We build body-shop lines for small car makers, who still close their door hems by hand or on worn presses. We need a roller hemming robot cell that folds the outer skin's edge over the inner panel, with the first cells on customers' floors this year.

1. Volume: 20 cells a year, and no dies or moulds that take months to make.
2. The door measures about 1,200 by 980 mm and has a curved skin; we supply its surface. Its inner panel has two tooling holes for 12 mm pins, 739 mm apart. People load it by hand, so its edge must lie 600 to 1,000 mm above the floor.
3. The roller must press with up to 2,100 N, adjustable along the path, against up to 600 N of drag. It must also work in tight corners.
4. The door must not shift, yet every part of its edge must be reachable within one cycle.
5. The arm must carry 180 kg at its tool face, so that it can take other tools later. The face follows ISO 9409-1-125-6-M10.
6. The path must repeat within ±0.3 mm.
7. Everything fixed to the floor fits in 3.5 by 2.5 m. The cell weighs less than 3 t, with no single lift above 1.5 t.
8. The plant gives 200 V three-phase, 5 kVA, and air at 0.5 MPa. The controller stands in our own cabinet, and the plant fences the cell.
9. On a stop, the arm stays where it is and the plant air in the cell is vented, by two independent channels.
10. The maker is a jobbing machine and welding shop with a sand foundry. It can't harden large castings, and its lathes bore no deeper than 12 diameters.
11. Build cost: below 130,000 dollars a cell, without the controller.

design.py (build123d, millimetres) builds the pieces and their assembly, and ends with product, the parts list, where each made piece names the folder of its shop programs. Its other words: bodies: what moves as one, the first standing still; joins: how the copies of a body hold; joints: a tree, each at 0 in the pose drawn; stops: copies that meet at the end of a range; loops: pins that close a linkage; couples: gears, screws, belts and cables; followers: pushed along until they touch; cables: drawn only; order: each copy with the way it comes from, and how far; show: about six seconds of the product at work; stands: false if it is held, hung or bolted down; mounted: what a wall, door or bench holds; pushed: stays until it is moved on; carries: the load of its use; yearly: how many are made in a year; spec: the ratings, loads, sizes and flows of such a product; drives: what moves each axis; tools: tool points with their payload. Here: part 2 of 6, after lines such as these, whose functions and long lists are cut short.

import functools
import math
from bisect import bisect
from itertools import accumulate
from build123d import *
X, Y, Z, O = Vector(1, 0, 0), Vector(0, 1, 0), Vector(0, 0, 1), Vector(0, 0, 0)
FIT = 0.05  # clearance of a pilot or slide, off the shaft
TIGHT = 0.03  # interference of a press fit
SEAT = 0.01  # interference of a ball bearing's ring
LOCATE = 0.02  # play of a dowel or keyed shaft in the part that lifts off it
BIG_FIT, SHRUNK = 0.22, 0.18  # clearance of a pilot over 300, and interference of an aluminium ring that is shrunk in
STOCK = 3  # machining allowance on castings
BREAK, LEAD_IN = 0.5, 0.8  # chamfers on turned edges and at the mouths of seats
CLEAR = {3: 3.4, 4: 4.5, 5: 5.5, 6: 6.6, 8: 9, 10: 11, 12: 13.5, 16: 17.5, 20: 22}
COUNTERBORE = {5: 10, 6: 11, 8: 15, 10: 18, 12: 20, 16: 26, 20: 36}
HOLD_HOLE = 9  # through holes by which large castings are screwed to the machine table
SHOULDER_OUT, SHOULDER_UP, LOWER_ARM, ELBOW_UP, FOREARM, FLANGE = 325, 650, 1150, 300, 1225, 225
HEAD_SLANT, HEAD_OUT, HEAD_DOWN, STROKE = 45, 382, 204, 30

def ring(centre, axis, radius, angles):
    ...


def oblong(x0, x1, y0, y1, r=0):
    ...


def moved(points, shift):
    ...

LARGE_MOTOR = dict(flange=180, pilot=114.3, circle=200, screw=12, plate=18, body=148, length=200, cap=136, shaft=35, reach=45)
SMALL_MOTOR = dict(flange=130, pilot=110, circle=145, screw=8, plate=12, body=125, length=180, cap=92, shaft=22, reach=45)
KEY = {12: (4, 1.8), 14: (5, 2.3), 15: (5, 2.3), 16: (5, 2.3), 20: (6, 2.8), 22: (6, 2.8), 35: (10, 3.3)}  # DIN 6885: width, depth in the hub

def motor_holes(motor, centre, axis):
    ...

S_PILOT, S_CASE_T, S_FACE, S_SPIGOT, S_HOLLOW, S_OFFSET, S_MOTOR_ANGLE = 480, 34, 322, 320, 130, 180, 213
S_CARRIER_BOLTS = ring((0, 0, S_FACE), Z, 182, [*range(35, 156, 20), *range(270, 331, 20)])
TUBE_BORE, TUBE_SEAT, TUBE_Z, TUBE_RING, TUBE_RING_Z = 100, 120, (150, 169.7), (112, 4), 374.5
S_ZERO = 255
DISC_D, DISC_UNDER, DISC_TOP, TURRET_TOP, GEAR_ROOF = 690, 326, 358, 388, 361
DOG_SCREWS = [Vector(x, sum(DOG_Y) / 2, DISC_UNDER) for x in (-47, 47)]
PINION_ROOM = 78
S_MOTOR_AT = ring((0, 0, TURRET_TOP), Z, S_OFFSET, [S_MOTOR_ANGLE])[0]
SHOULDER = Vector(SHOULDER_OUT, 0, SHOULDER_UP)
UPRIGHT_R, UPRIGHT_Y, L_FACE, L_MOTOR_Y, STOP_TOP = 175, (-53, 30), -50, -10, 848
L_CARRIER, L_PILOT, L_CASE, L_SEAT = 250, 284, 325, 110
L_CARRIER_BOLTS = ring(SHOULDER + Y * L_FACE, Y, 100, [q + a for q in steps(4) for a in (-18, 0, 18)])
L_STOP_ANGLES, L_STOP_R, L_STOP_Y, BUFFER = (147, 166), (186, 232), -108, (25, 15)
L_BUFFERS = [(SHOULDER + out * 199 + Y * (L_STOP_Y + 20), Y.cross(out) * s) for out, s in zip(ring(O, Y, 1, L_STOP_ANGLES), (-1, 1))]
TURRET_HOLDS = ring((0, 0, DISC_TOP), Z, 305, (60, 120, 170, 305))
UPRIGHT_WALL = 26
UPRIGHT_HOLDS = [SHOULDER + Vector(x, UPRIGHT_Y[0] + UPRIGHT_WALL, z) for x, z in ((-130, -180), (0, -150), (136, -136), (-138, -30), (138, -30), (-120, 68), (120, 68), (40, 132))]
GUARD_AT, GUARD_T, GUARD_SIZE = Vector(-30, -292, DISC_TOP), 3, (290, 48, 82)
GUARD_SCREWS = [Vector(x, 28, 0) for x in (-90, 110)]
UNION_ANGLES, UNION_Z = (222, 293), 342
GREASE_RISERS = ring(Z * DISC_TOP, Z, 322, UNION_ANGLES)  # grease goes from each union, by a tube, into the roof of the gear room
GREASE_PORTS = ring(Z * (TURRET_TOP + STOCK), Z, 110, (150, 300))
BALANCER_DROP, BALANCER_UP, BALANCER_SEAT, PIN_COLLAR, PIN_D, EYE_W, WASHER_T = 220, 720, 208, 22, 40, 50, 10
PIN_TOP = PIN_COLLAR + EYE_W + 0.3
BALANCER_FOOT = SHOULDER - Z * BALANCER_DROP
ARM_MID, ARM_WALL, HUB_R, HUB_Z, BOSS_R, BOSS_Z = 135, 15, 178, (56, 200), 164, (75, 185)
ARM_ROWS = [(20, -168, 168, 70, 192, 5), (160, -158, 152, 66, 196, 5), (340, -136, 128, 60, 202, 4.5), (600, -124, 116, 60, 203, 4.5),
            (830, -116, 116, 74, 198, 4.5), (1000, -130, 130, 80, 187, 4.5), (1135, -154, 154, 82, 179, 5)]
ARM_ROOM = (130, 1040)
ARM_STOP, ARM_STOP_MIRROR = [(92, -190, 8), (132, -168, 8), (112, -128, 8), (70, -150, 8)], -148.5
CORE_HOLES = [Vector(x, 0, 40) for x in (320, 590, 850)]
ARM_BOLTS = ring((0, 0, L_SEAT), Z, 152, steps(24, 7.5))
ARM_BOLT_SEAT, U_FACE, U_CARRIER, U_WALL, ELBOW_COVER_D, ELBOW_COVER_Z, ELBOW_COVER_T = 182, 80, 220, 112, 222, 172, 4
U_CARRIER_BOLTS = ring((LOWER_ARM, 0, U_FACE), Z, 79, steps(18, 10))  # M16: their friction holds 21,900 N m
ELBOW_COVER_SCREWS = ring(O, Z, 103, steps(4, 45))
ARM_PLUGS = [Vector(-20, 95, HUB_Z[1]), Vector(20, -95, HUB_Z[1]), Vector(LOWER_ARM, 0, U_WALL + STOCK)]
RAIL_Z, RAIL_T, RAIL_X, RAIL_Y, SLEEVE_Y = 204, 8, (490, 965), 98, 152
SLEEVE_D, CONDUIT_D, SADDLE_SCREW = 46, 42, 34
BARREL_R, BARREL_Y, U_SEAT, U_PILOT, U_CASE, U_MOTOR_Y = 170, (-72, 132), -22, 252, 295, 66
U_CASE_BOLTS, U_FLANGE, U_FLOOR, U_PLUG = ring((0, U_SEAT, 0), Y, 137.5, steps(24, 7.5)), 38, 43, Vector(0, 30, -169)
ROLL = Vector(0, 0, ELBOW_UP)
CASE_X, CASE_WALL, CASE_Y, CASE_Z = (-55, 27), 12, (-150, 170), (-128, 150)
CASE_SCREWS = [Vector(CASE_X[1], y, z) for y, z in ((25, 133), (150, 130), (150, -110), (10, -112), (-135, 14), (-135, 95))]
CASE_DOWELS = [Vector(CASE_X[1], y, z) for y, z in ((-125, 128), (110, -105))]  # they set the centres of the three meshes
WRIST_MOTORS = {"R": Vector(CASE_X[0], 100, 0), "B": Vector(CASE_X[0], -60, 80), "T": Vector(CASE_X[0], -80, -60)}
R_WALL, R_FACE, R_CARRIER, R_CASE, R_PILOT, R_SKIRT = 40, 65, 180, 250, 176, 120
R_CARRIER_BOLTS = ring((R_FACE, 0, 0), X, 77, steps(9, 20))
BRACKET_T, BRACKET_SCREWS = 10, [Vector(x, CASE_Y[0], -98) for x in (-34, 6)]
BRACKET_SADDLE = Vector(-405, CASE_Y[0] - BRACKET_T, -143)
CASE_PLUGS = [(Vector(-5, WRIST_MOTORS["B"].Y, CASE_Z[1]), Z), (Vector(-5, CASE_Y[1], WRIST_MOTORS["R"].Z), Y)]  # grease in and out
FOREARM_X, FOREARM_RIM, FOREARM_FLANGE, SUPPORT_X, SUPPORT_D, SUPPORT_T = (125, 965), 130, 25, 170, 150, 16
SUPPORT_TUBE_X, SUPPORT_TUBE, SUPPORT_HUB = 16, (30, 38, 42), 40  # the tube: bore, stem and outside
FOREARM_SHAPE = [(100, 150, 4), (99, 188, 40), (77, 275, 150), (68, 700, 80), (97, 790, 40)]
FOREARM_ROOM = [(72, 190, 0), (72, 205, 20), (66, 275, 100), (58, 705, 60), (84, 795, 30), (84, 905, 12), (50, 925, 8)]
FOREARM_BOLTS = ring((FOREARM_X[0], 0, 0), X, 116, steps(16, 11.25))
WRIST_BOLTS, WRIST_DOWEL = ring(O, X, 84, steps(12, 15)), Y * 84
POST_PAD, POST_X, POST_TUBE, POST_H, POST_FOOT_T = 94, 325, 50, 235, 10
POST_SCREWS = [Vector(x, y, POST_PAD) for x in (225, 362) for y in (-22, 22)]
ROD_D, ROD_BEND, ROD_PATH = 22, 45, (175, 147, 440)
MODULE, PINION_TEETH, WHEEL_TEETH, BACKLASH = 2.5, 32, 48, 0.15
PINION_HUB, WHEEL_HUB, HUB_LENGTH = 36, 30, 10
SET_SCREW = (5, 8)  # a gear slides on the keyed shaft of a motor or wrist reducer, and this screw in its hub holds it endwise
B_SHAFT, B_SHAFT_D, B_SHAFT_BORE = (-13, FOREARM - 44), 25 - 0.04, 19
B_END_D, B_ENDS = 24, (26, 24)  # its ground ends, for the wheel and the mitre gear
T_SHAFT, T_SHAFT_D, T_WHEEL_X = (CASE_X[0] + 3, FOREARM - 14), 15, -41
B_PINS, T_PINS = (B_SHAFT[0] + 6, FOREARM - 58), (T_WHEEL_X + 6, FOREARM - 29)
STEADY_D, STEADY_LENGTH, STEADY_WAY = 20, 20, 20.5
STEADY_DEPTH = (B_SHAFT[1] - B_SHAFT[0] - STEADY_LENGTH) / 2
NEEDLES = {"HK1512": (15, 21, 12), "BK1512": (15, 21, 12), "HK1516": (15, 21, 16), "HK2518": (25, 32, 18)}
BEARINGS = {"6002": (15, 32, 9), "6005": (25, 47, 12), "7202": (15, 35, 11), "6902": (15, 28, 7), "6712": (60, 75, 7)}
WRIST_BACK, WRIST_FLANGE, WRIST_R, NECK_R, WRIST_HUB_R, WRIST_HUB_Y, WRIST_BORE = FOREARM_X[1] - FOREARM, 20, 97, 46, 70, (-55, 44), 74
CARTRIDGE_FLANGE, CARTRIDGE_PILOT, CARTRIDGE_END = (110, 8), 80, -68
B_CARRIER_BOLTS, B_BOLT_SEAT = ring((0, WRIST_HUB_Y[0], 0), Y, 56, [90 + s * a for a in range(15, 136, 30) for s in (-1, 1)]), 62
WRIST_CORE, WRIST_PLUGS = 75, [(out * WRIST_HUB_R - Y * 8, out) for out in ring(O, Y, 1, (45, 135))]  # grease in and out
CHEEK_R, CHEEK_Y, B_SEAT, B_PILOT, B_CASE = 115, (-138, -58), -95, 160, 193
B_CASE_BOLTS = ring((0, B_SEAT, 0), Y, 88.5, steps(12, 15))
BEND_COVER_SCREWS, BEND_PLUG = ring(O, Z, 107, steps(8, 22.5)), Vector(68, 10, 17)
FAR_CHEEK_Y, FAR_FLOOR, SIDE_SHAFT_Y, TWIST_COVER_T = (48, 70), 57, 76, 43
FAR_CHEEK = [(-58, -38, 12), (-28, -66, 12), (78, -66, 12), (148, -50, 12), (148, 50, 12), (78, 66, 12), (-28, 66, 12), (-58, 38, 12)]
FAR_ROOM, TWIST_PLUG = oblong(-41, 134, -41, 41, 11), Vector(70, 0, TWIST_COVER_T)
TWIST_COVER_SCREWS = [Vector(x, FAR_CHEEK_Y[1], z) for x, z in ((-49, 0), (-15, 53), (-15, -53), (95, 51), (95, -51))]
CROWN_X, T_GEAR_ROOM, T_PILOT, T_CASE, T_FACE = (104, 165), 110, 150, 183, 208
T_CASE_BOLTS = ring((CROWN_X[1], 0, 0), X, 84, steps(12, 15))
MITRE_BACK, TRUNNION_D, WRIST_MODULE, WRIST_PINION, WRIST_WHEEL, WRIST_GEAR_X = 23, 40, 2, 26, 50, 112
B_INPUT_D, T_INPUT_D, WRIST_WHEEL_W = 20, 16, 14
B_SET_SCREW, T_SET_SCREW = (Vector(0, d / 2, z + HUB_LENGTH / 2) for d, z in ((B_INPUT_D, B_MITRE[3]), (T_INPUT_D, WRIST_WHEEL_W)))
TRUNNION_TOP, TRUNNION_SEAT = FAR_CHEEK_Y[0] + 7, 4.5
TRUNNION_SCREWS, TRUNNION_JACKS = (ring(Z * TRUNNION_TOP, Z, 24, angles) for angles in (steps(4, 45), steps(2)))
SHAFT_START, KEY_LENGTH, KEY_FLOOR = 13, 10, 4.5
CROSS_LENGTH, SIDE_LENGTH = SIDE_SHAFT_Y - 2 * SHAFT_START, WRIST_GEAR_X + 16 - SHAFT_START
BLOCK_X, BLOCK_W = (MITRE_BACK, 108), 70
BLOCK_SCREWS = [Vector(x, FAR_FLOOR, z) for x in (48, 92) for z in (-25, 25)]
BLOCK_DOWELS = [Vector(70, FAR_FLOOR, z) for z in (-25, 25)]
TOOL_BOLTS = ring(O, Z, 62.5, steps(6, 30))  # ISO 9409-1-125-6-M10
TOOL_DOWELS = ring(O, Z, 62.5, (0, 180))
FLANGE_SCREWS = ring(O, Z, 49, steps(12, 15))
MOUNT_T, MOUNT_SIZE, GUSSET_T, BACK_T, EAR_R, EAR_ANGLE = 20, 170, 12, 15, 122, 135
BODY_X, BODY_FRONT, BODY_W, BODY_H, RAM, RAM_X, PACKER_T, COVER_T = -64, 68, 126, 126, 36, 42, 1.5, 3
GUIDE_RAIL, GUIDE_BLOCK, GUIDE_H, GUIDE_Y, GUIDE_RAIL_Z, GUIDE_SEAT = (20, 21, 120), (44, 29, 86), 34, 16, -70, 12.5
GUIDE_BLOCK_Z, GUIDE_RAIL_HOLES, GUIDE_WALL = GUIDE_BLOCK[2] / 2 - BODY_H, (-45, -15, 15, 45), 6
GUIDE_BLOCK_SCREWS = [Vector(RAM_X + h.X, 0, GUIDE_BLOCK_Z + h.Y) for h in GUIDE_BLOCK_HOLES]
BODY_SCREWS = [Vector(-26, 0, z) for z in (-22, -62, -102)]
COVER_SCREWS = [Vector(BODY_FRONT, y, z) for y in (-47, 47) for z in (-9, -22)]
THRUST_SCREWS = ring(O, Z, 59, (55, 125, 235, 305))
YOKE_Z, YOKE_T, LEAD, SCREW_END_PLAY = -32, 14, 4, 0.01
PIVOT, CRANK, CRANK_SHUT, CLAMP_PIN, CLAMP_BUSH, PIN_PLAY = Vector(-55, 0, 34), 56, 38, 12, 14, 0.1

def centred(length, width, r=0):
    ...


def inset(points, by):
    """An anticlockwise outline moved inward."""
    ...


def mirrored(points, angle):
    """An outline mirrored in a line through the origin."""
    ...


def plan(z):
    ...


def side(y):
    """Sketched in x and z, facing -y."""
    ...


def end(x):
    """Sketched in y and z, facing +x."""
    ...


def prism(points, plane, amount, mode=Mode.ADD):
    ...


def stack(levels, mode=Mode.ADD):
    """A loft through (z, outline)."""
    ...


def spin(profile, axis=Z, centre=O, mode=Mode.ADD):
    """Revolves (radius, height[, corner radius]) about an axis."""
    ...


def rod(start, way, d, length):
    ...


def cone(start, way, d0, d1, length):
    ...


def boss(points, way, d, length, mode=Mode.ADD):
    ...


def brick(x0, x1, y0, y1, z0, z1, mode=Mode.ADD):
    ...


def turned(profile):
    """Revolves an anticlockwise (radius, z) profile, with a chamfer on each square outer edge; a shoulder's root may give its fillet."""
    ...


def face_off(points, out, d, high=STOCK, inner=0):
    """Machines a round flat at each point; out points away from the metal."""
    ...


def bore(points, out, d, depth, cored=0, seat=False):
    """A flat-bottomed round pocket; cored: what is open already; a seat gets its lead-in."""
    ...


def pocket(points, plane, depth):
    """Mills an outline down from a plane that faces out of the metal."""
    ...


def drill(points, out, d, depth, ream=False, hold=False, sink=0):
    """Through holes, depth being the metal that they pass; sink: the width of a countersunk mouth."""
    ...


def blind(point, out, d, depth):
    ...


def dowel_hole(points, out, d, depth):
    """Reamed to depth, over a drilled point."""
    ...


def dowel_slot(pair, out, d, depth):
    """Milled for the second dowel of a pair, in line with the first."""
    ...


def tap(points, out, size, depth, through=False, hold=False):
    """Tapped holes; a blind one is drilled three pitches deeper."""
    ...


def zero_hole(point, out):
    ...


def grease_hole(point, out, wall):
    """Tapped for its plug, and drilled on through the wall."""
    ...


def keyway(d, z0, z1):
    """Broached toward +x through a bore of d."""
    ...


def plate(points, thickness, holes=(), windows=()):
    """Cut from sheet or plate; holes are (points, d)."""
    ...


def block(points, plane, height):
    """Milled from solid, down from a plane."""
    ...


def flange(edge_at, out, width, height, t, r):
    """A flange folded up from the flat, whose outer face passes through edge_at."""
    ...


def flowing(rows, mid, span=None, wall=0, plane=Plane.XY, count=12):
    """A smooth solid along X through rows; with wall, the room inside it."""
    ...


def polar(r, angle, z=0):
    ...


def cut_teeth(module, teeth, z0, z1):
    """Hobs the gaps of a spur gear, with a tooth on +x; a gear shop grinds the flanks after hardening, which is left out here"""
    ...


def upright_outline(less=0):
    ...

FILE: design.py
@functools.cache
def turret_body():
    with BuildPart() as p:
        spin([(0, S_FACE - STOCK), (233, S_FACE - STOCK), (236, DISC_UNDER), (DISC_D / 2, DISC_UNDER), (DISC_D / 2 - 1, DISC_TOP, 5), (226, DISC_TOP, 6), (212, TURRET_TOP + STOCK, 5), (0, TURRET_TOP + STOCK)])
        add(cone((S_MOTOR_AT.X, S_MOTOR_AT.Y, DISC_TOP - 1), Z, 244, 236, TURRET_TOP + STOCK - DISC_TOP + 1))
        prism([(180, -212, 0), (408, -212, 30), (504, -76, 30), (504, 60, 20), (250, 200, 0)], plan(DISC_UNDER), DISC_TOP - DISC_UNDER)
        prism(upright_outline(), side(UPRIGHT_Y[1]), UPRIGHT_Y[1] - UPRIGHT_Y[0])
        prism([(240, 780), (318, 780), (316, STOP_TOP + STOCK), (242, STOP_TOP + STOCK)], side(4), 52)
        lug_top = BALANCER_FOOT.Z + 38
        prism([(250, DISC_TOP - 1), (385, DISC_TOP - 1), (360, lug_top, 30), (288, lug_top, 30)], side(-BALANCER_SEAT + 42), 42 + STOCK)
        prism([(-170, DISC_TOP - 1), (-50, DISC_TOP - 1), (-50, 428), (-170, 428)], end(SHOULDER_OUT - 13), 26)
        corners = ring(SHOULDER, Y, L_STOP_R[0], L_STOP_ANGLES) + ring(SHOULDER, Y, L_STOP_R[1], L_STOP_ANGLES[::-1])
        prism([(v.X, v.Z) for v in corners], side(UPRIGHT_Y[0]), UPRIGHT_Y[0] - L_STOP_Y)
        prism([(UPRIGHT_Y[0], DISC_TOP - 1), (150, DISC_TOP - 1), (30, 500), (UPRIGHT_Y[0], 500)], end(262), 20)
    return p.part


@functools.cache
def turret_rooms():
    """The gear room with the harness way, the pockets under the disc, and the hollow of the upright."""
    under_motor = Vector(S_MOTOR_AT.X, S_MOTOR_AT.Y, S_FACE - STOCK)
    with BuildPart() as gears:
        spin([(0, S_FACE - STOCK), (S_SPIGOT / 2 - STOCK, S_FACE - STOCK), (S_SPIGOT / 2 - STOCK - 1, GEAR_ROOF, 5), (TUBE_SEAT / 2 - STOCK, GEAR_ROOF), (TUBE_SEAT / 2 - STOCK, TURRET_TOP + STOCK), (0, TURRET_TOP + STOCK)])
        boss([under_motor + Z * 8], Z, PINION_ROOM, TURRET_TOP - S_FACE + 2 * STOCK - 8)
    with BuildPart() as pockets:
        spin([(199, S_FACE - STOCK), (244, S_FACE - STOCK), (242, DISC_UNDER + 1), (212, 354), (200, 354)])
        add(cone(under_motor, Z, 190, 186, 38) - rod(Z * 300, Z, 412, 80))
        boss([under_motor], Z, PINION_ROOM + 26, 40, Mode.SUBTRACT)
    with BuildPart() as hollow:
        prism(upright_outline(UPRIGHT_WALL), side(UPRIGHT_Y[1]), UPRIGHT_Y[1] - UPRIGHT_Y[0] - UPRIGHT_WALL)
        boss([Z * DISC_UNDER], Z, 424, TURRET_TOP + STOCK - DISC_UNDER, Mode.SUBTRACT)
        boss([SHOULDER + Y * UPRIGHT_Y[0]], Y, 236, L_MOTOR_Y + STOCK - UPRIGHT_Y[0], Mode.SUBTRACT)
        brick(240, 318, UPRIGHT_Y[0], L_MOTOR_Y - 1, SHOULDER_UP, STOP_TOP, Mode.SUBTRACT)
        brick(262, 282, UPRIGHT_Y[0], UPRIGHT_Y[1], DISC_UNDER, 500, Mode.SUBTRACT)
    return gears.part, pockets.part, hollow.part


def make_turret():
    motor, pin = SHOULDER + Y * L_MOTOR_Y, BALANCER_FOOT - Y * BALANCER_SEAT
    with BuildPart() as p:
        add(turret_body())
        for room in turret_rooms():
            add(room, mode=Mode.SUBTRACT)
        drill(TURRET_HOLDS, Z, HOLD_HOLE, DISC_TOP - DISC_UNDER, hold=True)
        drill(UPRIGHT_HOLDS, Y, HOLD_HOLE, UPRIGHT_WALL, hold=True)
        face_off([Z * S_FACE], -Z, 480, inner=S_SPIGOT - 16)
        bore([Z * S_FACE], -Z, S_SPIGOT, 8, S_SPIGOT - 2 * STOCK - 2, seat=True)
        bore([Z * GEAR_ROOF], -Z, TUBE_SEAT, TURRET_TOP + STOCK + 1 - GEAR_ROOF, TUBE_SEAT - 2 * STOCK, seat=True)
        face_off([S_MOTOR_AT], Z, 244, inner=PINION_ROOM - 8)
        bore([S_MOTOR_AT], Z, LARGE_MOTOR["pilot"], 6, PINION_ROOM, seat=True)
        bore(moved(S_CARRIER_BOLTS, Z * (TURRET_TOP + STOCK - S_FACE)), Z, COUNTERBORE[12], 5)
        pocket(oblong(228, 330, -60, 16, 11), plan(STOP_TOP + STOCK), STOCK)
        bore([SHOULDER + Y * UPRIGHT_Y[0]], -Y, L_CARRIER, L_FACE - UPRIGHT_Y[0], seat=True)
        face_off([pin], -Y, 72)
        bore([pin], -Y, PIN_D, 16, seat=True)
        face_off([motor], Y, 240)
        bore([motor], Y, LARGE_MOTOR["pilot"], 5, seat=True)
        bore([motor - Y * 5], Y, 56, L_MOTOR_Y - L_FACE - 4)
        bore(moved(L_CARRIER_BOLTS, Y * (L_MOTOR_Y - L_FACE)), Y, COUNTERBORE[16], 17)
        drill(moved(S_CARRIER_BOLTS, Z * (TURRET_TOP - 2 - S_FACE)), Z, CLEAR[12], TURRET_TOP - 2 - S_FACE)
        drill(moved(L_CARRIER_BOLTS, Y * (L_MOTOR_Y - 17 - L_FACE)), Y, CLEAR[16], L_MOTOR_Y - 17 - L_FACE)
        tap(motor_holes(LARGE_MOTOR, S_MOTOR_AT, Z), Z, 12, 18)
        tap(motor_holes(LARGE_MOTOR, motor, Y), Y, 12, 20)
        tap([pin + Y * 16], -Y, 16, 30)
        tap(moved(GUARD_SCREWS, GUARD_AT), Z, 8, 16)
        for out in ring(O, Z, 1, UNION_ANGLES):
            tap([out * DISC_D / 2 + Z * UNION_Z], out, 12, 14)
            drill([out * DISC_D / 2 + Z * UNION_Z], out, 6, 22)
        tap(GREASE_RISERS, Z, 10, 16)
        tap(GREASE_PORTS, Z, 10, 30, through=True)
        tap(DOG_SCREWS, -Z, 12, 17)
        for point, out in L_BUFFERS:
            tap([point], out, 8, 14)
        (out,) = ring(O, Z, 1, [S_ZERO])
        zero_hole(out * (DISC_D / 2 - 0.5) + Z * UNION_Z, out)
        zero_hole(SHOULDER + Vector(UPRIGHT_R - 0.5, sum(UPRIGHT_Y) / 2, 0), X)
    return p.part


def make_cable_guard():
    length, foot, high = GUARD_SIZE
    with BuildPart() as p:
        plate([(-length / 2, 2 * GUARD_T), (length / 2, 2 * GUARD_T), (length / 2, foot, 8), (-length / 2, foot, 8)], GUARD_T, [(GUARD_SCREWS, CLEAR[8])])
        flange(O, -Y, length, high, GUARD_T, GUARD_T)
    return p.part


def make_balancer_pin():
    r = (PIN_D - FIT) / 2
    with BuildPart() as p:
        turned([(CLEAR[16] / 2, -15), (r, -15), (r, 0), (33, 0), (33, PIN_COLLAR), (r, PIN_COLLAR), (r, PIN_TOP), (CLEAR[16] / 2, PIN_TOP)])
    return p.part


def make_balancer_washer():
    with BuildPart() as p:
        turned([(CLEAR[16] / 2, 0), (29, 0), (29, WASHER_T), (CLEAR[16] / 2, WASHER_T)])
    return p.part


# ---------------------------------------------------------------- lower arm and elbow


@functools.cache
def arm_body():
    with BuildPart() as p:
        add(flowing(ARM_ROWS, ARM_MID))
        spin([(0, HUB_Z[0] - STOCK), (HUB_R - 2, HUB_Z[0] - STOCK), (HUB_R, ARM_MID), (HUB_R - 2, HUB_Z[1] - 4, 26), (128, HUB_Z[1]), (0, HUB_Z[1])])
        spin([(0, BOSS_Z[0] - STOCK), (BOSS_R - 2, BOSS_Z[0] - STOCK), (BOSS_R, ARM_MID), (BOSS_R - 2, BOSS_Z[1], 34), (0, BOSS_Z[1])], centre=(LOWER_ARM, 0, 0))
        add(cone((BALANCER_UP, 0, 192), Z, 104, 92, BALANCER_SEAT + STOCK - 192))
        add([cone((x, RAIL_Y - 6, ARM_MID), Z, 40, 32, RAIL_Z - ARM_MID) for x in RAIL_X])
        for lug, top in ((ARM_STOP, ARM_MID + 30), (mirrored(ARM_STOP, ARM_STOP_MIRROR), ARM_MID + 15)):
            for z in (64, top):
                stack([(ARM_MID, lug), (z, inset(lug, 1.5))])
        add(cone((LOWER_ARM, 0, BOSS_Z[0] - STOCK), Z, 116, 112, 12), mode=Mode.SUBTRACT)
    return p.part


@functools.cache
def arm_rooms():
    """The beam's hollow with its core holes, the shoulder's gear room, and the elbow's bolt recess."""
    with BuildPart() as beam:
        add(flowing(ARM_ROWS, ARM_MID, ARM_ROOM, ARM_WALL, count=9))
        boss([O], Z, 2 * HUB_R + 2, HUB_Z[1], Mode.SUBTRACT)
        boss([X * LOWER_ARM], Z, 2 * BOSS_R - 8, HUB_Z[1], Mode.SUBTRACT)
        boss(CORE_HOLES, Z, 70, 75)
        add(cone((BALANCER_UP, 0, 151), Z, 36, 62, 49), mode=Mode.SUBTRACT)
    with BuildPart() as hub:
        spin([(0, HUB_Z[0] - STOCK), (L_CASE / 2 - 1, HUB_Z[0] - STOCK), (L_CASE / 2 - 2, L_SEAT - STOCK), (L_PILOT / 2 - STOCK, L_SEAT - STOCK), (L_PILOT / 2 - STOCK, 157, 4), (128, 157, 4), (127, 188, 8), (0, 188)])
    with BuildPart() as recess:
        spin([(0, U_WALL + STOCK), (92, U_WALL + STOCK), (100, 104, 4), (138, 104, 12), (138, 152, 12), (95, 152, 3), (95, BOSS_Z[1]), (0, BOSS_Z[1])], centre=(LOWER_ARM, 0, 0))
    return beam.part, hub.part, recess.part


def make_lower_arm():
    elbow, pin = X * LOWER_ARM, Vector(BALANCER_UP, 0, BALANCER_SEAT)
    with BuildPart() as p:
        add(arm_body())
        for room in arm_rooms():
            add(room, mode=Mode.SUBTRACT)
        tap(ARM_PLUGS[:2], Z, 10, 12, through=True, hold=True)
        tap(ARM_PLUGS[2:], Z, 10, U_WALL + 2 * STOCK - BOSS_Z[0], through=True, hold=True)
        face_off([Z * HUB_Z[0]], -Z, 2 * HUB_R + 6, inner=L_CASE - 12)
        bore([Z * HUB_Z[0]], -Z, L_CASE + 3, L_SEAT - HUB_Z[0] - STOCK, L_CASE - 6)
        face_off([Z * L_SEAT], -Z, L_CASE + 3, inner=L_PILOT - 16)
        bore([Z * L_SEAT], -Z, L_PILOT, 14, L_PILOT - 2 * STOCK, seat=True)
        face_off([elbow + Z * BOSS_Z[0]], -Z, 2 * BOSS_R + 6, inner=104)
        bore([elbow + Z * BOSS_Z[0]], -Z, U_CARRIER, U_FACE - BOSS_Z[0], 104, seat=True)
        bore(moved(ARM_BOLTS, Z * (HUB_Z[1] - L_SEAT)), Z, COUNTERBORE[12], HUB_Z[1] - ARM_BOLT_SEAT)
        face_off([pin], Z, 100)
        bore([pin], Z, PIN_D, 16, seat=True)
        bore([elbow + Z * BOSS_Z[1]], Z, ELBOW_COVER_D, BOSS_Z[1] - ELBOW_COVER_Z, 184, seat=True)
        face_off([elbow + Z * U_WALL], Z, 188, inner=128)
        drill(moved(ARM_BOLTS, Z * (ARM_BOLT_SEAT - L_SEAT)), Z, CLEAR[12], ARM_BOLT_SEAT - L_SEAT)
        drill(moved(U_CARRIER_BOLTS, Z * (U_WALL - U_FACE)), Z, CLEAR[16], U_WALL - U_FACE)
        tap([pin - Z * 16], Z, 16, 26)
        tap(moved(ELBOW_COVER_SCREWS, elbow + Z * ELBOW_COVER_Z), Z, 5, 12)
        tap([(x, RAIL_Y - 6, RAIL_Z) for x in RAIL_X], Z, 10, 16)
        zero_hole((0, -HUB_R, ARM_MID), -Y)
        zero_hole((LOWER_ARM, BOSS_R, ARM_MID), Y)
    return p.part


def make_elbow_cover():
    with BuildPart() as p:
        plate(centred(ELBOW_COVER_D - 2, ELBOW_COVER_D - 2, ELBOW_COVER_D / 2 - 1), ELBOW_COVER_T, [(ELBOW_COVER_SCREWS, CLEAR[5])])
    return p.part


def make_cable_rail():
    (x0, x1), inner, tip = RAIL_X, RAIL_Y + 26, SLEEVE_Y + SADDLE_SCREW + 14
    with BuildPart() as p:
        plate([(x0 - 24, RAIL_Y - 24, 8), (x1 + 24, RAIL_Y - 24, 8), (x1 + 24, tip, 8), (x1 - 24, tip, 8), (x1 - 24, inner, 10), (x0 + 24, inner, 10), (x0 + 24, tip, 8), (x0 - 24, tip, 8)], RAIL_T, [([(x, RAIL_Y - 6) for x in RAIL_X], CLEAR[10])])
        tap([(x, SLEEVE_Y + s * SADDLE_SCREW, RAIL_T) for x in RAIL_X for s in (-1, 1)], Z, 6, RAIL_T, through=True)
    return p.part


def case_outline(up=0):
    return oblong(*CASE_Y, CASE_Z[0] + up, CASE_Z[1] + up, 18)


@functools.cache
def elbow_body():
    neck = [(0, oblong(-150, 160, -66, 96, 24)), (85, oblong(-118, 176, -66, 150, 36)), (160, oblong(-24, 150, -66, 164, 36))]
    with BuildPart() as p:
        spin([(0, BARREL_Y[0] - STOCK), (BARREL_R - 2, BARREL_Y[0] - STOCK), (BARREL_R, 0), (BARREL_R - 3, BARREL_Y[1], 22), (0, BARREL_Y[1])], Y)
        stack(neck)
        prism([(CASE_X[1] - STOCK, 150), (R_SKIRT + 2, 150), (R_SKIRT - 4, 200), (CASE_X[1] - STOCK, 260)], side(158), 220)
        prism(case_outline(ELBOW_UP), end(CASE_X[1] - STOCK), 52)
        spin([(0, 60), (141, 60), (139, R_SKIRT + STOCK), (0, R_SKIRT + STOCK)], X, ROLL)
        prism(oblong(30, 80, 400, ELBOW_UP + CASE_Z[1] + 24, 6), side(CASE_Y[1] + STOCK), 173)
    return p.part


@functools.cache
def elbow_rooms():
    """The rooms of the elbow reducer and the roll reducer, and the elbow motor's cup, which opens into the hollow neck."""
    with BuildPart() as u:
        spin([(0, BARREL_Y[0] - STOCK), (U_CASE / 2 - 1, BARREL_Y[0] - STOCK), (U_CASE / 2 - 2, U_SEAT - STOCK), (U_PILOT / 2 - STOCK, U_SEAT - STOCK), (U_PILOT / 2 - STOCK, U_FLOOR, 4), (0, U_FLOOR)], Y)
    with BuildPart() as r:
        spin([(0, CASE_X[1] - STOCK), (66, CASE_X[1] - STOCK), (66, R_FACE + STOCK), (R_CARRIER / 2 - STOCK, R_FACE + STOCK), (R_CARRIER / 2 - STOCK, 76), (R_CASE / 2 + 3, 76, 3), (R_CASE / 2 + 3, R_SKIRT + STOCK), (0, R_SKIRT + STOCK)], X, ROLL)
    with BuildPart() as cup:
        prism([(118, 20), (148, 20, 6), (160, 88, 20), (136, 146, 12), (30, 146), (30, 100)], side(114), 162)
        prism(oblong(72, 106, 100, 215, 8), side(141), 90)
        boss([Y * BARREL_Y[0]], Y, 2 * BARREL_R - 12, 14 - BARREL_Y[0], Mode.SUBTRACT)
        boss([O], Y, 2 * BARREL_R - 54, 200, Mode.SUBTRACT)
        boss([ROLL], X, R_CASE + 34, 200, Mode.SUBTRACT)
        brick(80, 142, U_MOTOR_Y + 12, 110, 50, 122)
        add(cone((0, U_MOTOR_Y + STOCK, 0), Y, 250, 256, 110))
    return u.part, r.part, cup.part


def make_elbow_housing():
    motor = Y * U_MOTOR_Y
    with BuildPart() as p:
        add(elbow_body())
        for room in elbow_rooms():
            add(room, mode=Mode.SUBTRACT)
        face_off([Y * BARREL_Y[0]], -Y, 2 * BARREL_R + 4, inner=U_CASE - 12)
        bore([Y * BARREL_Y[0]], -Y, U_CASE + 3, U_SEAT - BARREL_Y[0] - STOCK, U_CASE - 6)
        face_off([Y * U_SEAT], -Y, U_CASE + 3, inner=U_PILOT - 16)
        bore([Y * U_SEAT], -Y, U_PILOT, 14, U_PILOT - 2 * STOCK, seat=True)
        tap(U_CASE_BOLTS, -Y, 12, 25)
        face_off([motor], Y, 240)
        bore([motor], Y, LARGE_MOTOR["pilot"], 5, seat=True)
        bore([motor - Y * 5], Y, 56, U_MOTOR_Y - U_FLOOR - 4)
        tap(motor_holes(LARGE_MOTOR, motor, Y), Y, 12, U_MOTOR_Y - U_FLOOR, through=True)
        pocket(oblong(14, 96, -490, -380, 11), Plane((0, CASE_Y[1] + STOCK, 0), x_dir=X, z_dir=Y), STOCK)
        pocket(oblong(-CASE_Y[1] - 16, -CASE_Y[0] + 16, ELBOW_UP + CASE_Z[0] - 1, ELBOW_UP + CASE_Z[1] + 16, 11), Plane((CASE_X[1] - STOCK, 0, 0), x_dir=-Y, z_dir=-X), STOCK)
        bore([ROLL + X * CASE_X[1]], -X, 176, R_WALL - CASE_X[1], 130)
        tap(moved(CASE_SCREWS, ROLL), -X, 8, 20)
        dowel_hole(moved(CASE_DOWELS, ROLL), -X, 8, 12)
        drill(moved(R_CARRIER_BOLTS, ROLL + X * (R_WALL - R_FACE)), -X, CLEAR[10], R_FACE + STOCK - R_WALL)
        face_off([ROLL + X * R_SKIRT], X, 279, inner=R_CASE - 4)
        bore([ROLL + X * 76], X, R_CARRIER, 76 - R_FACE, 130, seat=True)
        grease_hole(U_PLUG, -Z, 47)
        zero_hole(X * -BARREL_R, -X)
        zero_hole(ROLL + Vector(50, CASE_Y[0], 0), -Y)
    return p.part

def make_gear_case():
    x0, x1 = CASE_X
    with BuildPart() as p:
        block(case_outline(), end(x1), x1 - x0)
        bore([X * x1], X, 136, x1 - x0 - CASE_WALL)
        bore(moved(WRIST_MOTORS.values(), X * (x1 - x0)), X, 96, x1 - x0 - CASE_WALL)
        bore(WRIST_MOTORS.values(), -X, SMALL_MOTOR["pilot"], 5, seat=True)
        bore(moved(WRIST_MOTORS.values(), X * 5), -X, 92, CASE_WALL - 4)
        tap([h for m in WRIST_MOTORS.values() for h in motor_holes(SMALL_MOTOR, m, X)], -X, 8, CASE_WALL + 3)
        bore(moved(CASE_SCREWS, X * (x0 - x1)), -X, COUNTERBORE[8], 9)
        drill(moved(CASE_SCREWS, X * (x0 - x1 + 9)), -X, CLEAR[8], x1 - x0 - 9)
        tap(BRACKET_SCREWS, -Y, 8, 12)
        dowel_hole(CASE_DOWELS[:1], X, 8 + LOCATE, 14)
        dowel_slot(CASE_DOWELS, X, 8, 14)
        drill([X * x0], -X, NEEDLES["BK1512"][1], CASE_WALL, ream=True)
        for point, out in CASE_PLUGS:
            tap([point], out, 10, 23, through=True)
    return p.part


def make_cable_bracket():
    x, z, top, low = BRACKET_SADDLE.X, BRACKET_SADDLE.Z, -72, -124
    with BuildPart() as p:
        plate([(x - 50, z - 18, 8), (x + 50, z - 18, 8), (x + 70, low, 10), (22, low, 8), (22, top, 8), (x + 10, top, 30), (x - 50, low, 20)], BRACKET_T, [([(s.X, s.Z) for s in BRACKET_SCREWS], CLEAR[8])])
        tap([(x + s * SADDLE_SCREW, z, BRACKET_T) for s in (-1, 1)], Z, 6, BRACKET_T, through=True)
    return p.part


def bearing_seat(number):
    """Journal (k5), housing bore (N6) and width for a ball bearing."""
    d, outer, wide = BEARINGS[number]
    return d + SEAT, outer - SEAT, wide


def motor_pinion(hub):
    """Slid on a wrist motor's keyed shaft; hub is the length behind the teeth."""
    d, tip, top = SMALL_MOTOR["shaft"], MODULE * (PINION_TEETH / 2 + 1), hub + 16
    r, outer = (d + LOCATE) / 2, PINION_HUB / 2
    with BuildPart() as p:
        turned([(r, 0), (outer, 0), (outer, hub), (tip, hub), (tip, top), (r, top)])
        cut_teeth(MODULE, PINION_TEETH, hub, top)
        keyway(d, 0, top)
        tap([(0, outer, HUB_LENGTH / 2)], Y, *SET_SCREW, through=True)
    return p.part


def make_bend_pinion():
    return motor_pinion(38)


def make_twist_pinion():
    return motor_pinion(HUB_LENGTH)


def shaft_wheel(d, hub, pin):
    """Shrunk on and pinned."""
    r, tip = (d - TIGHT) / 2, MODULE * (WHEEL_TEETH / 2 + 1)
    with BuildPart() as p:
        turned([(r, 0), (hub / 2, 0), (hub / 2, 12), (tip, 12), (tip, 26), (r, 26)])
        cut_teeth(MODULE, WHEEL_TEETH, 12, 26)
        drill([(hub / 2, 0, 6)], X, pin, hub, ream=True)
    return p.part


def make_bend_wheel():
    return shaft_wheel(B_END_D, 46, 6)


def make_twist_wheel():
    return shaft_wheel(T_SHAFT_D, 32, 5)


# ---------------------------------------------------------------- forearm and wrist


def make_bend_shaft():
    """Hardened shafting, hollowed in steps from the wheel's end: a needle bearing's seat, then the steady bush's way, seat and shoulder."""
    length, (_, seat, wide) = B_SHAFT[1] - B_SHAFT[0], NEEDLES["HK1512"]
    with BuildPart() as p:
        spin(oblong(B_SHAFT_BORE / 2, B_END_D / 2, 0, length))
        spin(oblong(B_SHAFT_BORE / 2, B_SHAFT_D / 2, B_ENDS[0], length - B_ENDS[1]))
        add(blind(O, -Z, STEADY_WAY, STEADY_DEPTH - LEAD_IN), mode=Mode.SUBTRACT)
        bore([O], -Z, STEADY_D, STEADY_DEPTH + STEADY_LENGTH)
        dowel_hole([O], -Z, seat, 2 * wide)
        drill([(B_SHAFT_D / 2, 0, x - B_SHAFT[0]) for x in B_PINS], X, 6, B_SHAFT_D, ream=True)
    return p.part


def make_twist_shaft():
    with BuildPart() as p:
        boss([O], Z, T_SHAFT_D + SEAT, T_SHAFT[1] - T_SHAFT[0])
        drill([(T_SHAFT_D / 2, 0, x - T_SHAFT[0]) for x in T_PINS], X, 5, T_SHAFT_D, ream=True)
    return p.part


def make_shaft_support():
    r, seat = (SUPPORT_D + SHRUNK) / 2, SUPPORT_TUBE[1] / 2
    with BuildPart() as p:
        turned([(seat, 0), (r, 0), (r, SUPPORT_T), (30, SUPPORT_T), (30, SUPPORT_HUB), (seat, SUPPORT_HUB)])
    return p.part


def make_support_tube():
    """Reaches back through the roll reducer, and carries the bend shaft's floating bearing beside its wheel."""
    (inner, stem, outer), (_, seat, wide), free = (d / 2 for d in SUPPORT_TUBE), NEEDLES["HK2518"], SUPPORT_X - SUPPORT_TUBE_X
    with BuildPart() as p:
        turned([(seat / 2, 0), (outer, 0), (outer, free), (stem + TIGHT, free), (stem + TIGHT, free + SUPPORT_HUB), (inner, free + SUPPORT_HUB), (inner, wide), (seat / 2, wide)])
    return p.part


def make_cartridge():
    """Holds the bend shaft's mitre gear in mesh; clamped between forearm and wrist."""
    (d, t), (_, outer, wide) = CARTRIDGE_FLANGE, bearing_seat("6005")
    top, pilot = CARTRIDGE_END - WRIST_BACK, (CARTRIDGE_PILOT - FIT) / 2
    with BuildPart() as p:
        turned([(outer / 2, -t), ((d - FIT) / 2, -t), ((d - FIT) / 2, 0), (pilot, 0), (pilot, 22), (33, 22), (33, top), (outer / 2, top), (outer / 2, top - wide), (20, top - wide), (20, wide - t), (outer / 2, wide - t)])
    return p.part


@functools.cache
def forearm_body():
    x0, x1 = FOREARM_X
    with BuildPart() as p:
        spin([(0, x0 - STOCK), (FOREARM_RIM + STOCK, x0 - STOCK), (FOREARM_RIM + STOCK, x0 + FOREARM_FLANGE), *FOREARM_SHAPE, (WRIST_R, x1 + STOCK), (0, x1 + STOCK)], X)
        stack([(z, oblong(208 - g, 372 + g, -38 - g, 38 + g, 14)) for z, g in ((40, 2), (POST_PAD, 0))])
    return p.part


@functools.cache
def forearm_room():
    x0, x1 = FOREARM_X
    with BuildPart() as p:
        spin([(0, x0 - STOCK), (R_PILOT / 2 - STOCK, x0 - STOCK), (R_PILOT / 2 - STOCK, SUPPORT_X - 5), (72, SUPPORT_X - 5), *FOREARM_ROOM, (50, x1 + STOCK), (0, x1 + STOCK)], X)
    return p.part


def make_forearm():
    x0, x1 = FOREARM_X
    with BuildPart() as p:
        add(forearm_body())
        add(forearm_room(), mode=Mode.SUBTRACT)
        face_off([X * x0], -X, 270)
        spin(oblong(FOREARM_RIM, FOREARM_RIM + STOCK + 1, x0, x0 + FOREARM_FLANGE), X, mode=Mode.SUBTRACT)
        bore([X * x0], -X, R_PILOT, SUPPORT_X - 2 - x0, R_PILOT - 2 * STOCK, seat=True)
        bore([X * (SUPPORT_X - 2)], -X, SUPPORT_D, SUPPORT_T + 2, 144, seat=True)
        face_off([X * x1], X, 204)
        bore([X * x1], X, *CARTRIDGE_FLANGE, 100, seat=True)
        drill(FOREARM_BOLTS, -X, CLEAR[8], FOREARM_FLANGE)
        tap(moved(WRIST_BOLTS, X * x1), X, 10, 22)
        tap(POST_SCREWS, Z, 6, 12)
        dowel_hole([X * x1 + WRIST_DOWEL], X, 8, 12)
        zero_hole((x0 + FOREARM_FLANGE / 2, -FOREARM_RIM, 0), -Y)
    return p.part


def make_post_foot():
    with BuildPart() as p:
        plate(oblong(213, 460, -38, 38, 8), POST_FOOT_T, [(POST_SCREWS, CLEAR[6]), ([(POST_X, 0)], 12)])
    return p.part


def make_post():
    with BuildPart() as p:
        prism(centred(POST_TUBE, POST_TUBE, 6), Plane.XY, POST_H)
        prism(centred(POST_TUBE - 6, POST_TUBE - 6, 3), Plane.XY, POST_H, Mode.SUBTRACT)
    return p.part


def make_post_cap():
    with BuildPart() as p:
        plate(centred(60, 96, 8), 8)
        tap([(0, s * SADDLE_SCREW, 8) for s in (-1, 1)], Z, 6, 8, through=True)
    return p.part


def make_conduit_rod():
    a, up, b = ROD_PATH
    with BuildPart() as p:
        with BuildLine():
            FilletPolyline((0, 0, 0), (a, 0, 0), (a, 0, up), (a + b, 0, up), radius=ROD_BEND)
        with BuildSketch(Plane.YZ):
            Circle(ROD_D / 2)
            Circle(ROD_D / 2 - 2.5, mode=Mode.SUBTRACT)
        sweep()
    return p.part


@functools.cache
def wrist_body():
    with BuildPart() as p:
        spin([(0, WRIST_BACK - STOCK), (WRIST_R, WRIST_BACK - STOCK), (WRIST_R, WRIST_BACK + WRIST_FLANGE), (73, WRIST_BACK + WRIST_FLANGE), (70, -222, 20), (NECK_R, -165, 60), (NECK_R, -62), (43, -50), (43, -20), (0, -20)], X)
        spin([(0, WRIST_HUB_Y[0] - STOCK), (WRIST_HUB_R, WRIST_HUB_Y[0] - STOCK), (WRIST_HUB_R, 10, 20), (52, WRIST_HUB_Y[1] + STOCK), (0, WRIST_HUB_Y[1] + STOCK)], Y)
    return p.part


@functools.cache
def wrist_room():
    with BuildPart() as p:
        spin([(0, WRIST_BACK - STOCK), (WRIST_BORE / 2, WRIST_BACK - STOCK), (WRIST_BORE / 2, -80), (WRIST_CORE / 2, -70), (WRIST_CORE / 2, -22), (0, -22)], X)
        spin([(0, WRIST_HUB_Y[0] - STOCK), (WRIST_BORE / 2 - STOCK, WRIST_HUB_Y[0] - STOCK), (WRIST_BORE / 2 - STOCK, -48), (39, -44), (39, 21, 4), (0, 21)], Y)
    return p.part


def make_wrist_base():
    near, far = (Y * y for y in WRIST_HUB_Y)
    with BuildPart() as p:
        add(wrist_body())
        add(wrist_room(), mode=Mode.SUBTRACT)
        face_off([X * WRIST_BACK], -X, 2 * WRIST_R + 12, inner=60)
        bore([X * WRIST_BACK], -X, CARTRIDGE_PILOT, 25, WRIST_BORE, seat=True)
        drill(moved(WRIST_BOLTS, X * WRIST_BACK), -X, CLEAR[10], WRIST_FLANGE)
        face_off([near], -Y, 2 * WRIST_HUB_R + 8, inner=56)
        bore([near], -Y, WRIST_BORE, 11, WRIST_BORE - 2 * STOCK, seat=True)
        tap(B_CARRIER_BOLTS, -Y, 12, 21)
        face_off([far], Y, 116)
        bore([far], Y, TRUNNION_D, 24, seat=True)
        tap([far + Vector(s.X, 0, s.Y) for s in TRUNNION_SCREWS], Y, 4, 12)
        drill([X * WRIST_BACK + WRIST_DOWEL], -X, 8 + LOCATE, WRIST_FLANGE, ream=True)
        for point, out in WRIST_PLUGS:
            grease_hole(point, out, 32)
        zero_hole((0, -10, WRIST_HUB_R), Z)
    return p.part


@functools.cache
def fork_body():
    x0, x1 = CROWN_X
    near, inner = CHEEK_Y
    arm = [(0, -128, inner, -110, 110, 6), (70, -126, inner, -104, 104, 5), (120, -112, inner, -88, 88, 4), (158, -88, inner, -50, 50, 3)]
    with BuildPart() as p:
        spin([(0, x0), (58, x0), (WRIST_R, 132, 6), (WRIST_R, x1 + STOCK), (0, x1 + STOCK)], X)
        spin([(0, near - STOCK), (CHEEK_R, near - STOCK), (CHEEK_R, inner + 1, 8), (0, inner + 1)], Y)
        add(flowing(arm, 0, count=6))
        prism(FAR_CHEEK, side(FAR_CHEEK_Y[1] + STOCK), FAR_CHEEK_Y[1] + STOCK - FAR_CHEEK_Y[0])
    return p.part


@functools.cache
def fork_rooms():
    """The rooms of the bend reducer and of the twist reducer."""
    near, inner = CHEEK_Y
    with BuildPart() as b:
        spin([(0, near - STOCK), (B_CASE / 2 - 1, near - STOCK), (B_CASE / 2 - 1, B_SEAT - STOCK), (B_PILOT / 2 - STOCK, B_SEAT - STOCK), (B_PILOT / 2 - STOCK, inner + 2), (0, inner + 2)], Y)
    with BuildPart() as t:
        spin([(0, 113), (T_GEAR_ROOM / 2 - STOCK, 113), (T_GEAR_ROOM / 2 - STOCK, 141), (64, 141), (64, CROWN_X[1] + STOCK), (0, CROWN_X[1] + STOCK)], X)
    return b.part, t.part


def far_side(y):
    return Plane((0, y, 0), x_dir=X, z_dir=Y)


def make_wrist_fork():
    near, front = Y * CHEEK_Y[0], X * CROWN_X[1]
    with BuildPart() as p:
        add(fork_body())
        add(fork_rooms(), mode=Mode.SUBTRACT)
        face_off([front], X, 2 * WRIST_R + 10, inner=120)
        bore([front], X, T_PILOT, 10, 124, seat=True)
        bore([front - X * 10], X, 134, 17, 100)
        bore([front - X * 27], X, T_GEAR_ROOM, 28)
        tap(T_CASE_BOLTS, X, 8, 16)
        face_off([near], -Y, 2 * CHEEK_R + 8, inner=180)
        bore([near], -Y, B_CASE + 3, B_SEAT - CHEEK_Y[0] - STOCK, B_CASE - 4)
        face_off([Y * B_SEAT], -Y, B_CASE + 3, inner=B_PILOT - 16)
        bore([Y * B_SEAT], -Y, B_PILOT, 27, B_PILOT - 2 * STOCK, seat=True)
        tap(B_CASE_BOLTS, -Y, 8, 17)
        tap([near + Vector(s.X, 0, s.Y) for s in BEND_COVER_SCREWS], -Y, 6, 12)
        pocket(oblong(-72, 149, -80, 80, 11), far_side(FAR_CHEEK_Y[1] + 30), 30)
        pocket(FAR_ROOM, far_side(FAR_CHEEK_Y[1]), FAR_CHEEK_Y[1] - FAR_FLOOR)
        pocket(oblong(110, 134, -32, 32, 6.5), far_side(FAR_FLOOR), 17)
        bore([Y * FAR_FLOOR], Y, bearing_seat("6712")[1], FAR_FLOOR - FAR_CHEEK_Y[0] + 1, seat=True)
        tap(BLOCK_SCREWS, Y, 6, FAR_FLOOR - FAR_CHEEK_Y[0], through=True)
        tap(TWIST_COVER_SCREWS, Y, 6, 12)
        drill(BLOCK_DOWELS, Y, 6, FAR_FLOOR - FAR_CHEEK_Y[0], ream=True)
        zero_hole((0, -80, CHEEK_R), Z)
        zero_hole((150, 0, WRIST_R), Z)
    return p.part


def make_bend_cover():
    with BuildPart() as p:
        turned([(0, 11), (88, 11), (88, -2.5), (B_CASE / 2 + 1.4, -2.5), (B_CASE / 2 + 1.4, 0), (CHEEK_R, 0), (CHEEK_R, 8), (98, 8), (93, 17), (0, 17)])
        drill(moved(BEND_COVER_SCREWS, Z * 8), Z, CLEAR[6], 8)
        tap([BEND_PLUG], Z, 10, 6, through=True)
    return p.part


def make_twist_cover():
    seats = [Vector(s.X, s.Z, TWIST_COVER_T) for s in TWIST_COVER_SCREWS]
    with BuildPart() as p:
        block(FAR_CHEEK, Plane(O, x_dir=X, z_dir=-Z), TWIST_COVER_T)
        pocket(FAR_ROOM, Plane(O, x_dir=X, z_dir=-Z), TWIST_COVER_T - 6)
        bore(seats, Z, COUNTERBORE[6], 7)
        drill(moved(seats, Z * -7), Z, CLEAR[6], TWIST_COVER_T - 7)
        tap([TWIST_PLUG], Z, 10, 6, through=True)
    return p.part


def make_trunnion():
    """Slips into the wrist base and is screwed down: the far cheek turns on it, and the cross shaft in it. Two threads jack it out."""
    (_, outer, wide), (journal, _, _) = bearing_seat("6902"), bearing_seat("6712")
    z0, z1, foot, r = MITRE_BACK, SIDE_SHAFT_Y - MITRE_BACK, WRIST_HUB_Y[1], (TRUNNION_D - LOCATE) / 2
    with BuildPart() as p:
        turned([(outer / 2, z0), (r, z0), (r, foot), (journal / 2 + 2, foot), (journal / 2 + 2, FAR_CHEEK_Y[0]), (journal / 2, FAR_CHEEK_Y[0]), (journal / 2, TRUNNION_TOP),
                (17.5, TRUNNION_TOP), (17.5, z1), (outer / 2, z1), (outer / 2, z1 - wide), (12, z1 - wide), (12, z0 + wide), (outer / 2, z0 + wide)])
        bore(TRUNNION_SCREWS, Z, 8, TRUNNION_SEAT)
        drill(moved(TRUNNION_SCREWS, Z * -TRUNNION_SEAT), Z, CLEAR[4], TRUNNION_TOP - TRUNNION_SEAT - foot)
        tap(TRUNNION_JACKS, Z, 4, TRUNNION_TOP - foot, through=True)
    return p.part


def keyed_shaft(length):
    """With an open key seat at each end."""
    r, (key, _) = bearing_seat("6902")[0] / 2, KEY[T_SHAFT_D]
    with BuildPart() as p:
        turned([(0, 0), (r, 0), (r, length), (0, length)])
        for z in (-3, length - KEY_LENGTH - 2.5):
            pocket(oblong(-key / 2, key / 2, z, z + KEY_LENGTH + 5.5, key / 2 - 0.01), end(KEY_FLOOR + 3.1), 3.1)
    return p.part


def make_cross_shaft():
    return keyed_shaft(CROSS_LENGTH)


def make_side_shaft():
    return keyed_shaft(SIDE_LENGTH)


def make_bearing_block():
    (x0, x1), (_, outer, wide), high = BLOCK_X, bearing_seat("6902"), 2 * (SIDE_SHAFT_Y - FAR_FLOOR)
    seats = [Vector(s.X, s.Z, high) for s in BLOCK_SCREWS]
    with BuildPart() as p:
        block(oblong(x0, x1, -BLOCK_W / 2, BLOCK_W / 2), plan(high), high)
        bore(seats, Z, COUNTERBORE[6], 7)
        drill(moved(seats, Z * -7), Z, CLEAR[6], high - 7)
        dowel_hole([(d.X, d.Z, 0) for d in BLOCK_DOWELS], -Z, 6 + LOCATE, 13)
        drill([(x1, 0, high / 2)], X, 23, x1 - x0)
        bore([(x1, 0, high / 2)], X, outer, wide, 23, seat=True)
        bore([(x0, 0, high / 2)], -X, outer, wide, 23, seat=True)
    return p.part


def make_wrist_pinion():
    r, tip = (T_SHAFT_D - TIGHT) / 2, WRIST_MODULE * (WRIST_PINION / 2 + 1)
    with BuildPart() as p:
        turned([(r, 0), (tip, 0), (tip, 16), (r, 16)])
        cut_teeth(WRIST_MODULE, WRIST_PINION, 0, 16)
        keyway(T_SHAFT_D, 0, 16)
    return p.part


def make_wrist_wheel():
    r, hub, tip, top = (T_INPUT_D + LOCATE) / 2, WHEEL_HUB / 2, WRIST_MODULE * (WRIST_WHEEL / 2 + 1), WRIST_WHEEL_W + HUB_LENGTH
    with BuildPart() as p:
        turned([(r, 0), (tip, 0), (tip, WRIST_WHEEL_W), (hub, WRIST_WHEEL_W), (hub, top), (r, top)])
        cut_teeth(WRIST_MODULE, WRIST_WHEEL, 0, WRIST_WHEEL_W)
        keyway(T_INPUT_D, 0, top)
        tap([(0, hub, T_SET_SCREW.Z)], Y, *SET_SCREW, through=True)
    return p.part


def make_tool_flange():
    """ISO 9409-1-125-6-M10, with its 80 pilot bore."""
    t, spigot = FLANGE - T_FACE, (50 - FIT) / 2
    with BuildPart() as p:
        turned([(0, -t - 4), (spigot, -t - 4), (spigot, -t), (80, -t), (80, 0), (40, 0), (40, -6), (0, -6)])
        bore(FLANGE_SCREWS, Z, COUNTERBORE[8], 9)
        drill(moved(FLANGE_SCREWS, Z * -9), Z, CLEAR[8], t - 9)
        tap(TOOL_BOLTS, Z, 10, t, through=True)
        drill(TOOL_DOWELS, Z, 10, t, ream=True)
        zero_hole((0, 80, -t / 2), Y)
    return p.part


# ---------------------------------------------------------------- roller head


def make_mount_plate():
    h = MOUNT_SIZE / 2
    ear = [polar(EAR_R, math.radians(EAR_ANGLE)) + polar(s * 40, math.radians(EAR_ANGLE + 90)) for s in (-1, 1)]
    with BuildPart() as p:
        plate([(-h, -h, 10), (h, -h, 10), (h, h, 10), (-28, h, 10), *((e.X, e.Y) for e in ear), (-h, 28, 10)], MOUNT_T, [([O], 40)])
        drill(moved(TOOL_BOLTS, Z * MOUNT_T), Z, CLEAR[10], MOUNT_T)
        drill(moved(TOOL_DOWELS, Z * MOUNT_T), Z, 10 + PIN_PLAY, MOUNT_T, ream=True)
    return p.part


def make_gusset():
    along = Vector(1, 1).normalized()
    foot = Vector(1, -1).normalized() * (FLANGE + MOUNT_T) - Vector(HEAD_OUT, -HEAD_DOWN)
    low, high = foot - along * 80, foot + along * 80
    with BuildPart() as p:
        plate([(low.X, low.Y), (-236, -58, 20), (-70, -134, 20), (-12, -134, 4), (-12, -4, 4), (-84, -4), (-84, -34, 12), (-124, 6, 50), (-108, 94, 8), (high.X, high.Y)], GUSSET_T)
        drill([(s.X, s.Z, GUSSET_T) for s in BODY_SCREWS], Z, CLEAR[8], GUSSET_T)
    return p.part


def make_back_plate():
    with BuildPart() as p:
        plate(oblong(-BODY_W / 2, BODY_W / 2, -134, -4), BACK_T)
    return p.part


def make_conduit_arm():
    with BuildPart() as p:
        plate([(-46, -70, 8), (46, -70, 8), (46, MOUNT_T), (-46, MOUNT_T)], 8)
        tap([(s * SADDLE_SCREW, -52, 8) for s in (-1, 1)], Z, 6, 8, through=True)
    return p.part


def make_packer():
    """Between the welded bracket and the body; rubbed down to suit."""
    with BuildPart() as p:
        plate(oblong(-60, -14, -122, -6, 4), PACKER_T, [([(s.X, s.Z) for s in BODY_SCREWS], CLEAR[8])])
    return p.part


def make_head_body():
    """The guide blocks' pockets are finished to the measured width of the ram with its guides."""
    half, back, wall = BODY_W / 2 - PACKER_T, RAM_X - RAM / 2 - 1, GUIDE_Y + GUIDE_H
    with BuildPart() as p:
        block([(BODY_X, -half), (BODY_FRONT, -half, 5), (BODY_FRONT, half, 5), (BODY_X, half)], Plane.XY, BODY_H)
        bore([O], Z, 62, STROKE - YOKE_Z)
        bore([Z * (YOKE_Z - STROKE)], Z, 38, 44)
        tap(THRUST_SCREWS, Z, 8, 18)
        slot = GUIDE_Y + GUIDE_RAIL[1] + 1.5
        pocket(oblong(-slot, slot, -BODY_H - 14, 14, 10.5), end(BODY_FRONT), BODY_FRONT - back)
        for s in (1, -1):
            pocket(oblong(*sorted((s * (RAM / 2 + 1), s * wall)), -BODY_H - 14, GUIDE_BLOCK[2] - BODY_H + 11, 10.5), end(BODY_FRONT), BODY_FRONT - RAM_X + GUIDE_BLOCK[0] / 2)
            tap(moved(BODY_SCREWS, Y * s * half), Y * s, 8, 16)
            bore(moved(GUIDE_BLOCK_SCREWS, Y * s * half), Y * s, COUNTERBORE[5], half - wall - GUIDE_WALL)
            drill(moved(GUIDE_BLOCK_SCREWS, Y * s * (wall + GUIDE_WALL)), Y * s, CLEAR[5], GUIDE_WALL)
        tap(COVER_SCREWS, X, 5, 11)
    return p.part


def make_yoke_cover():
    with BuildPart() as p:
        plate(oblong(-54, 54, -44, -2, 3), COVER_T, [([(s.Y, s.Z) for s in COVER_SCREWS], CLEAR[5])])
    return p.part
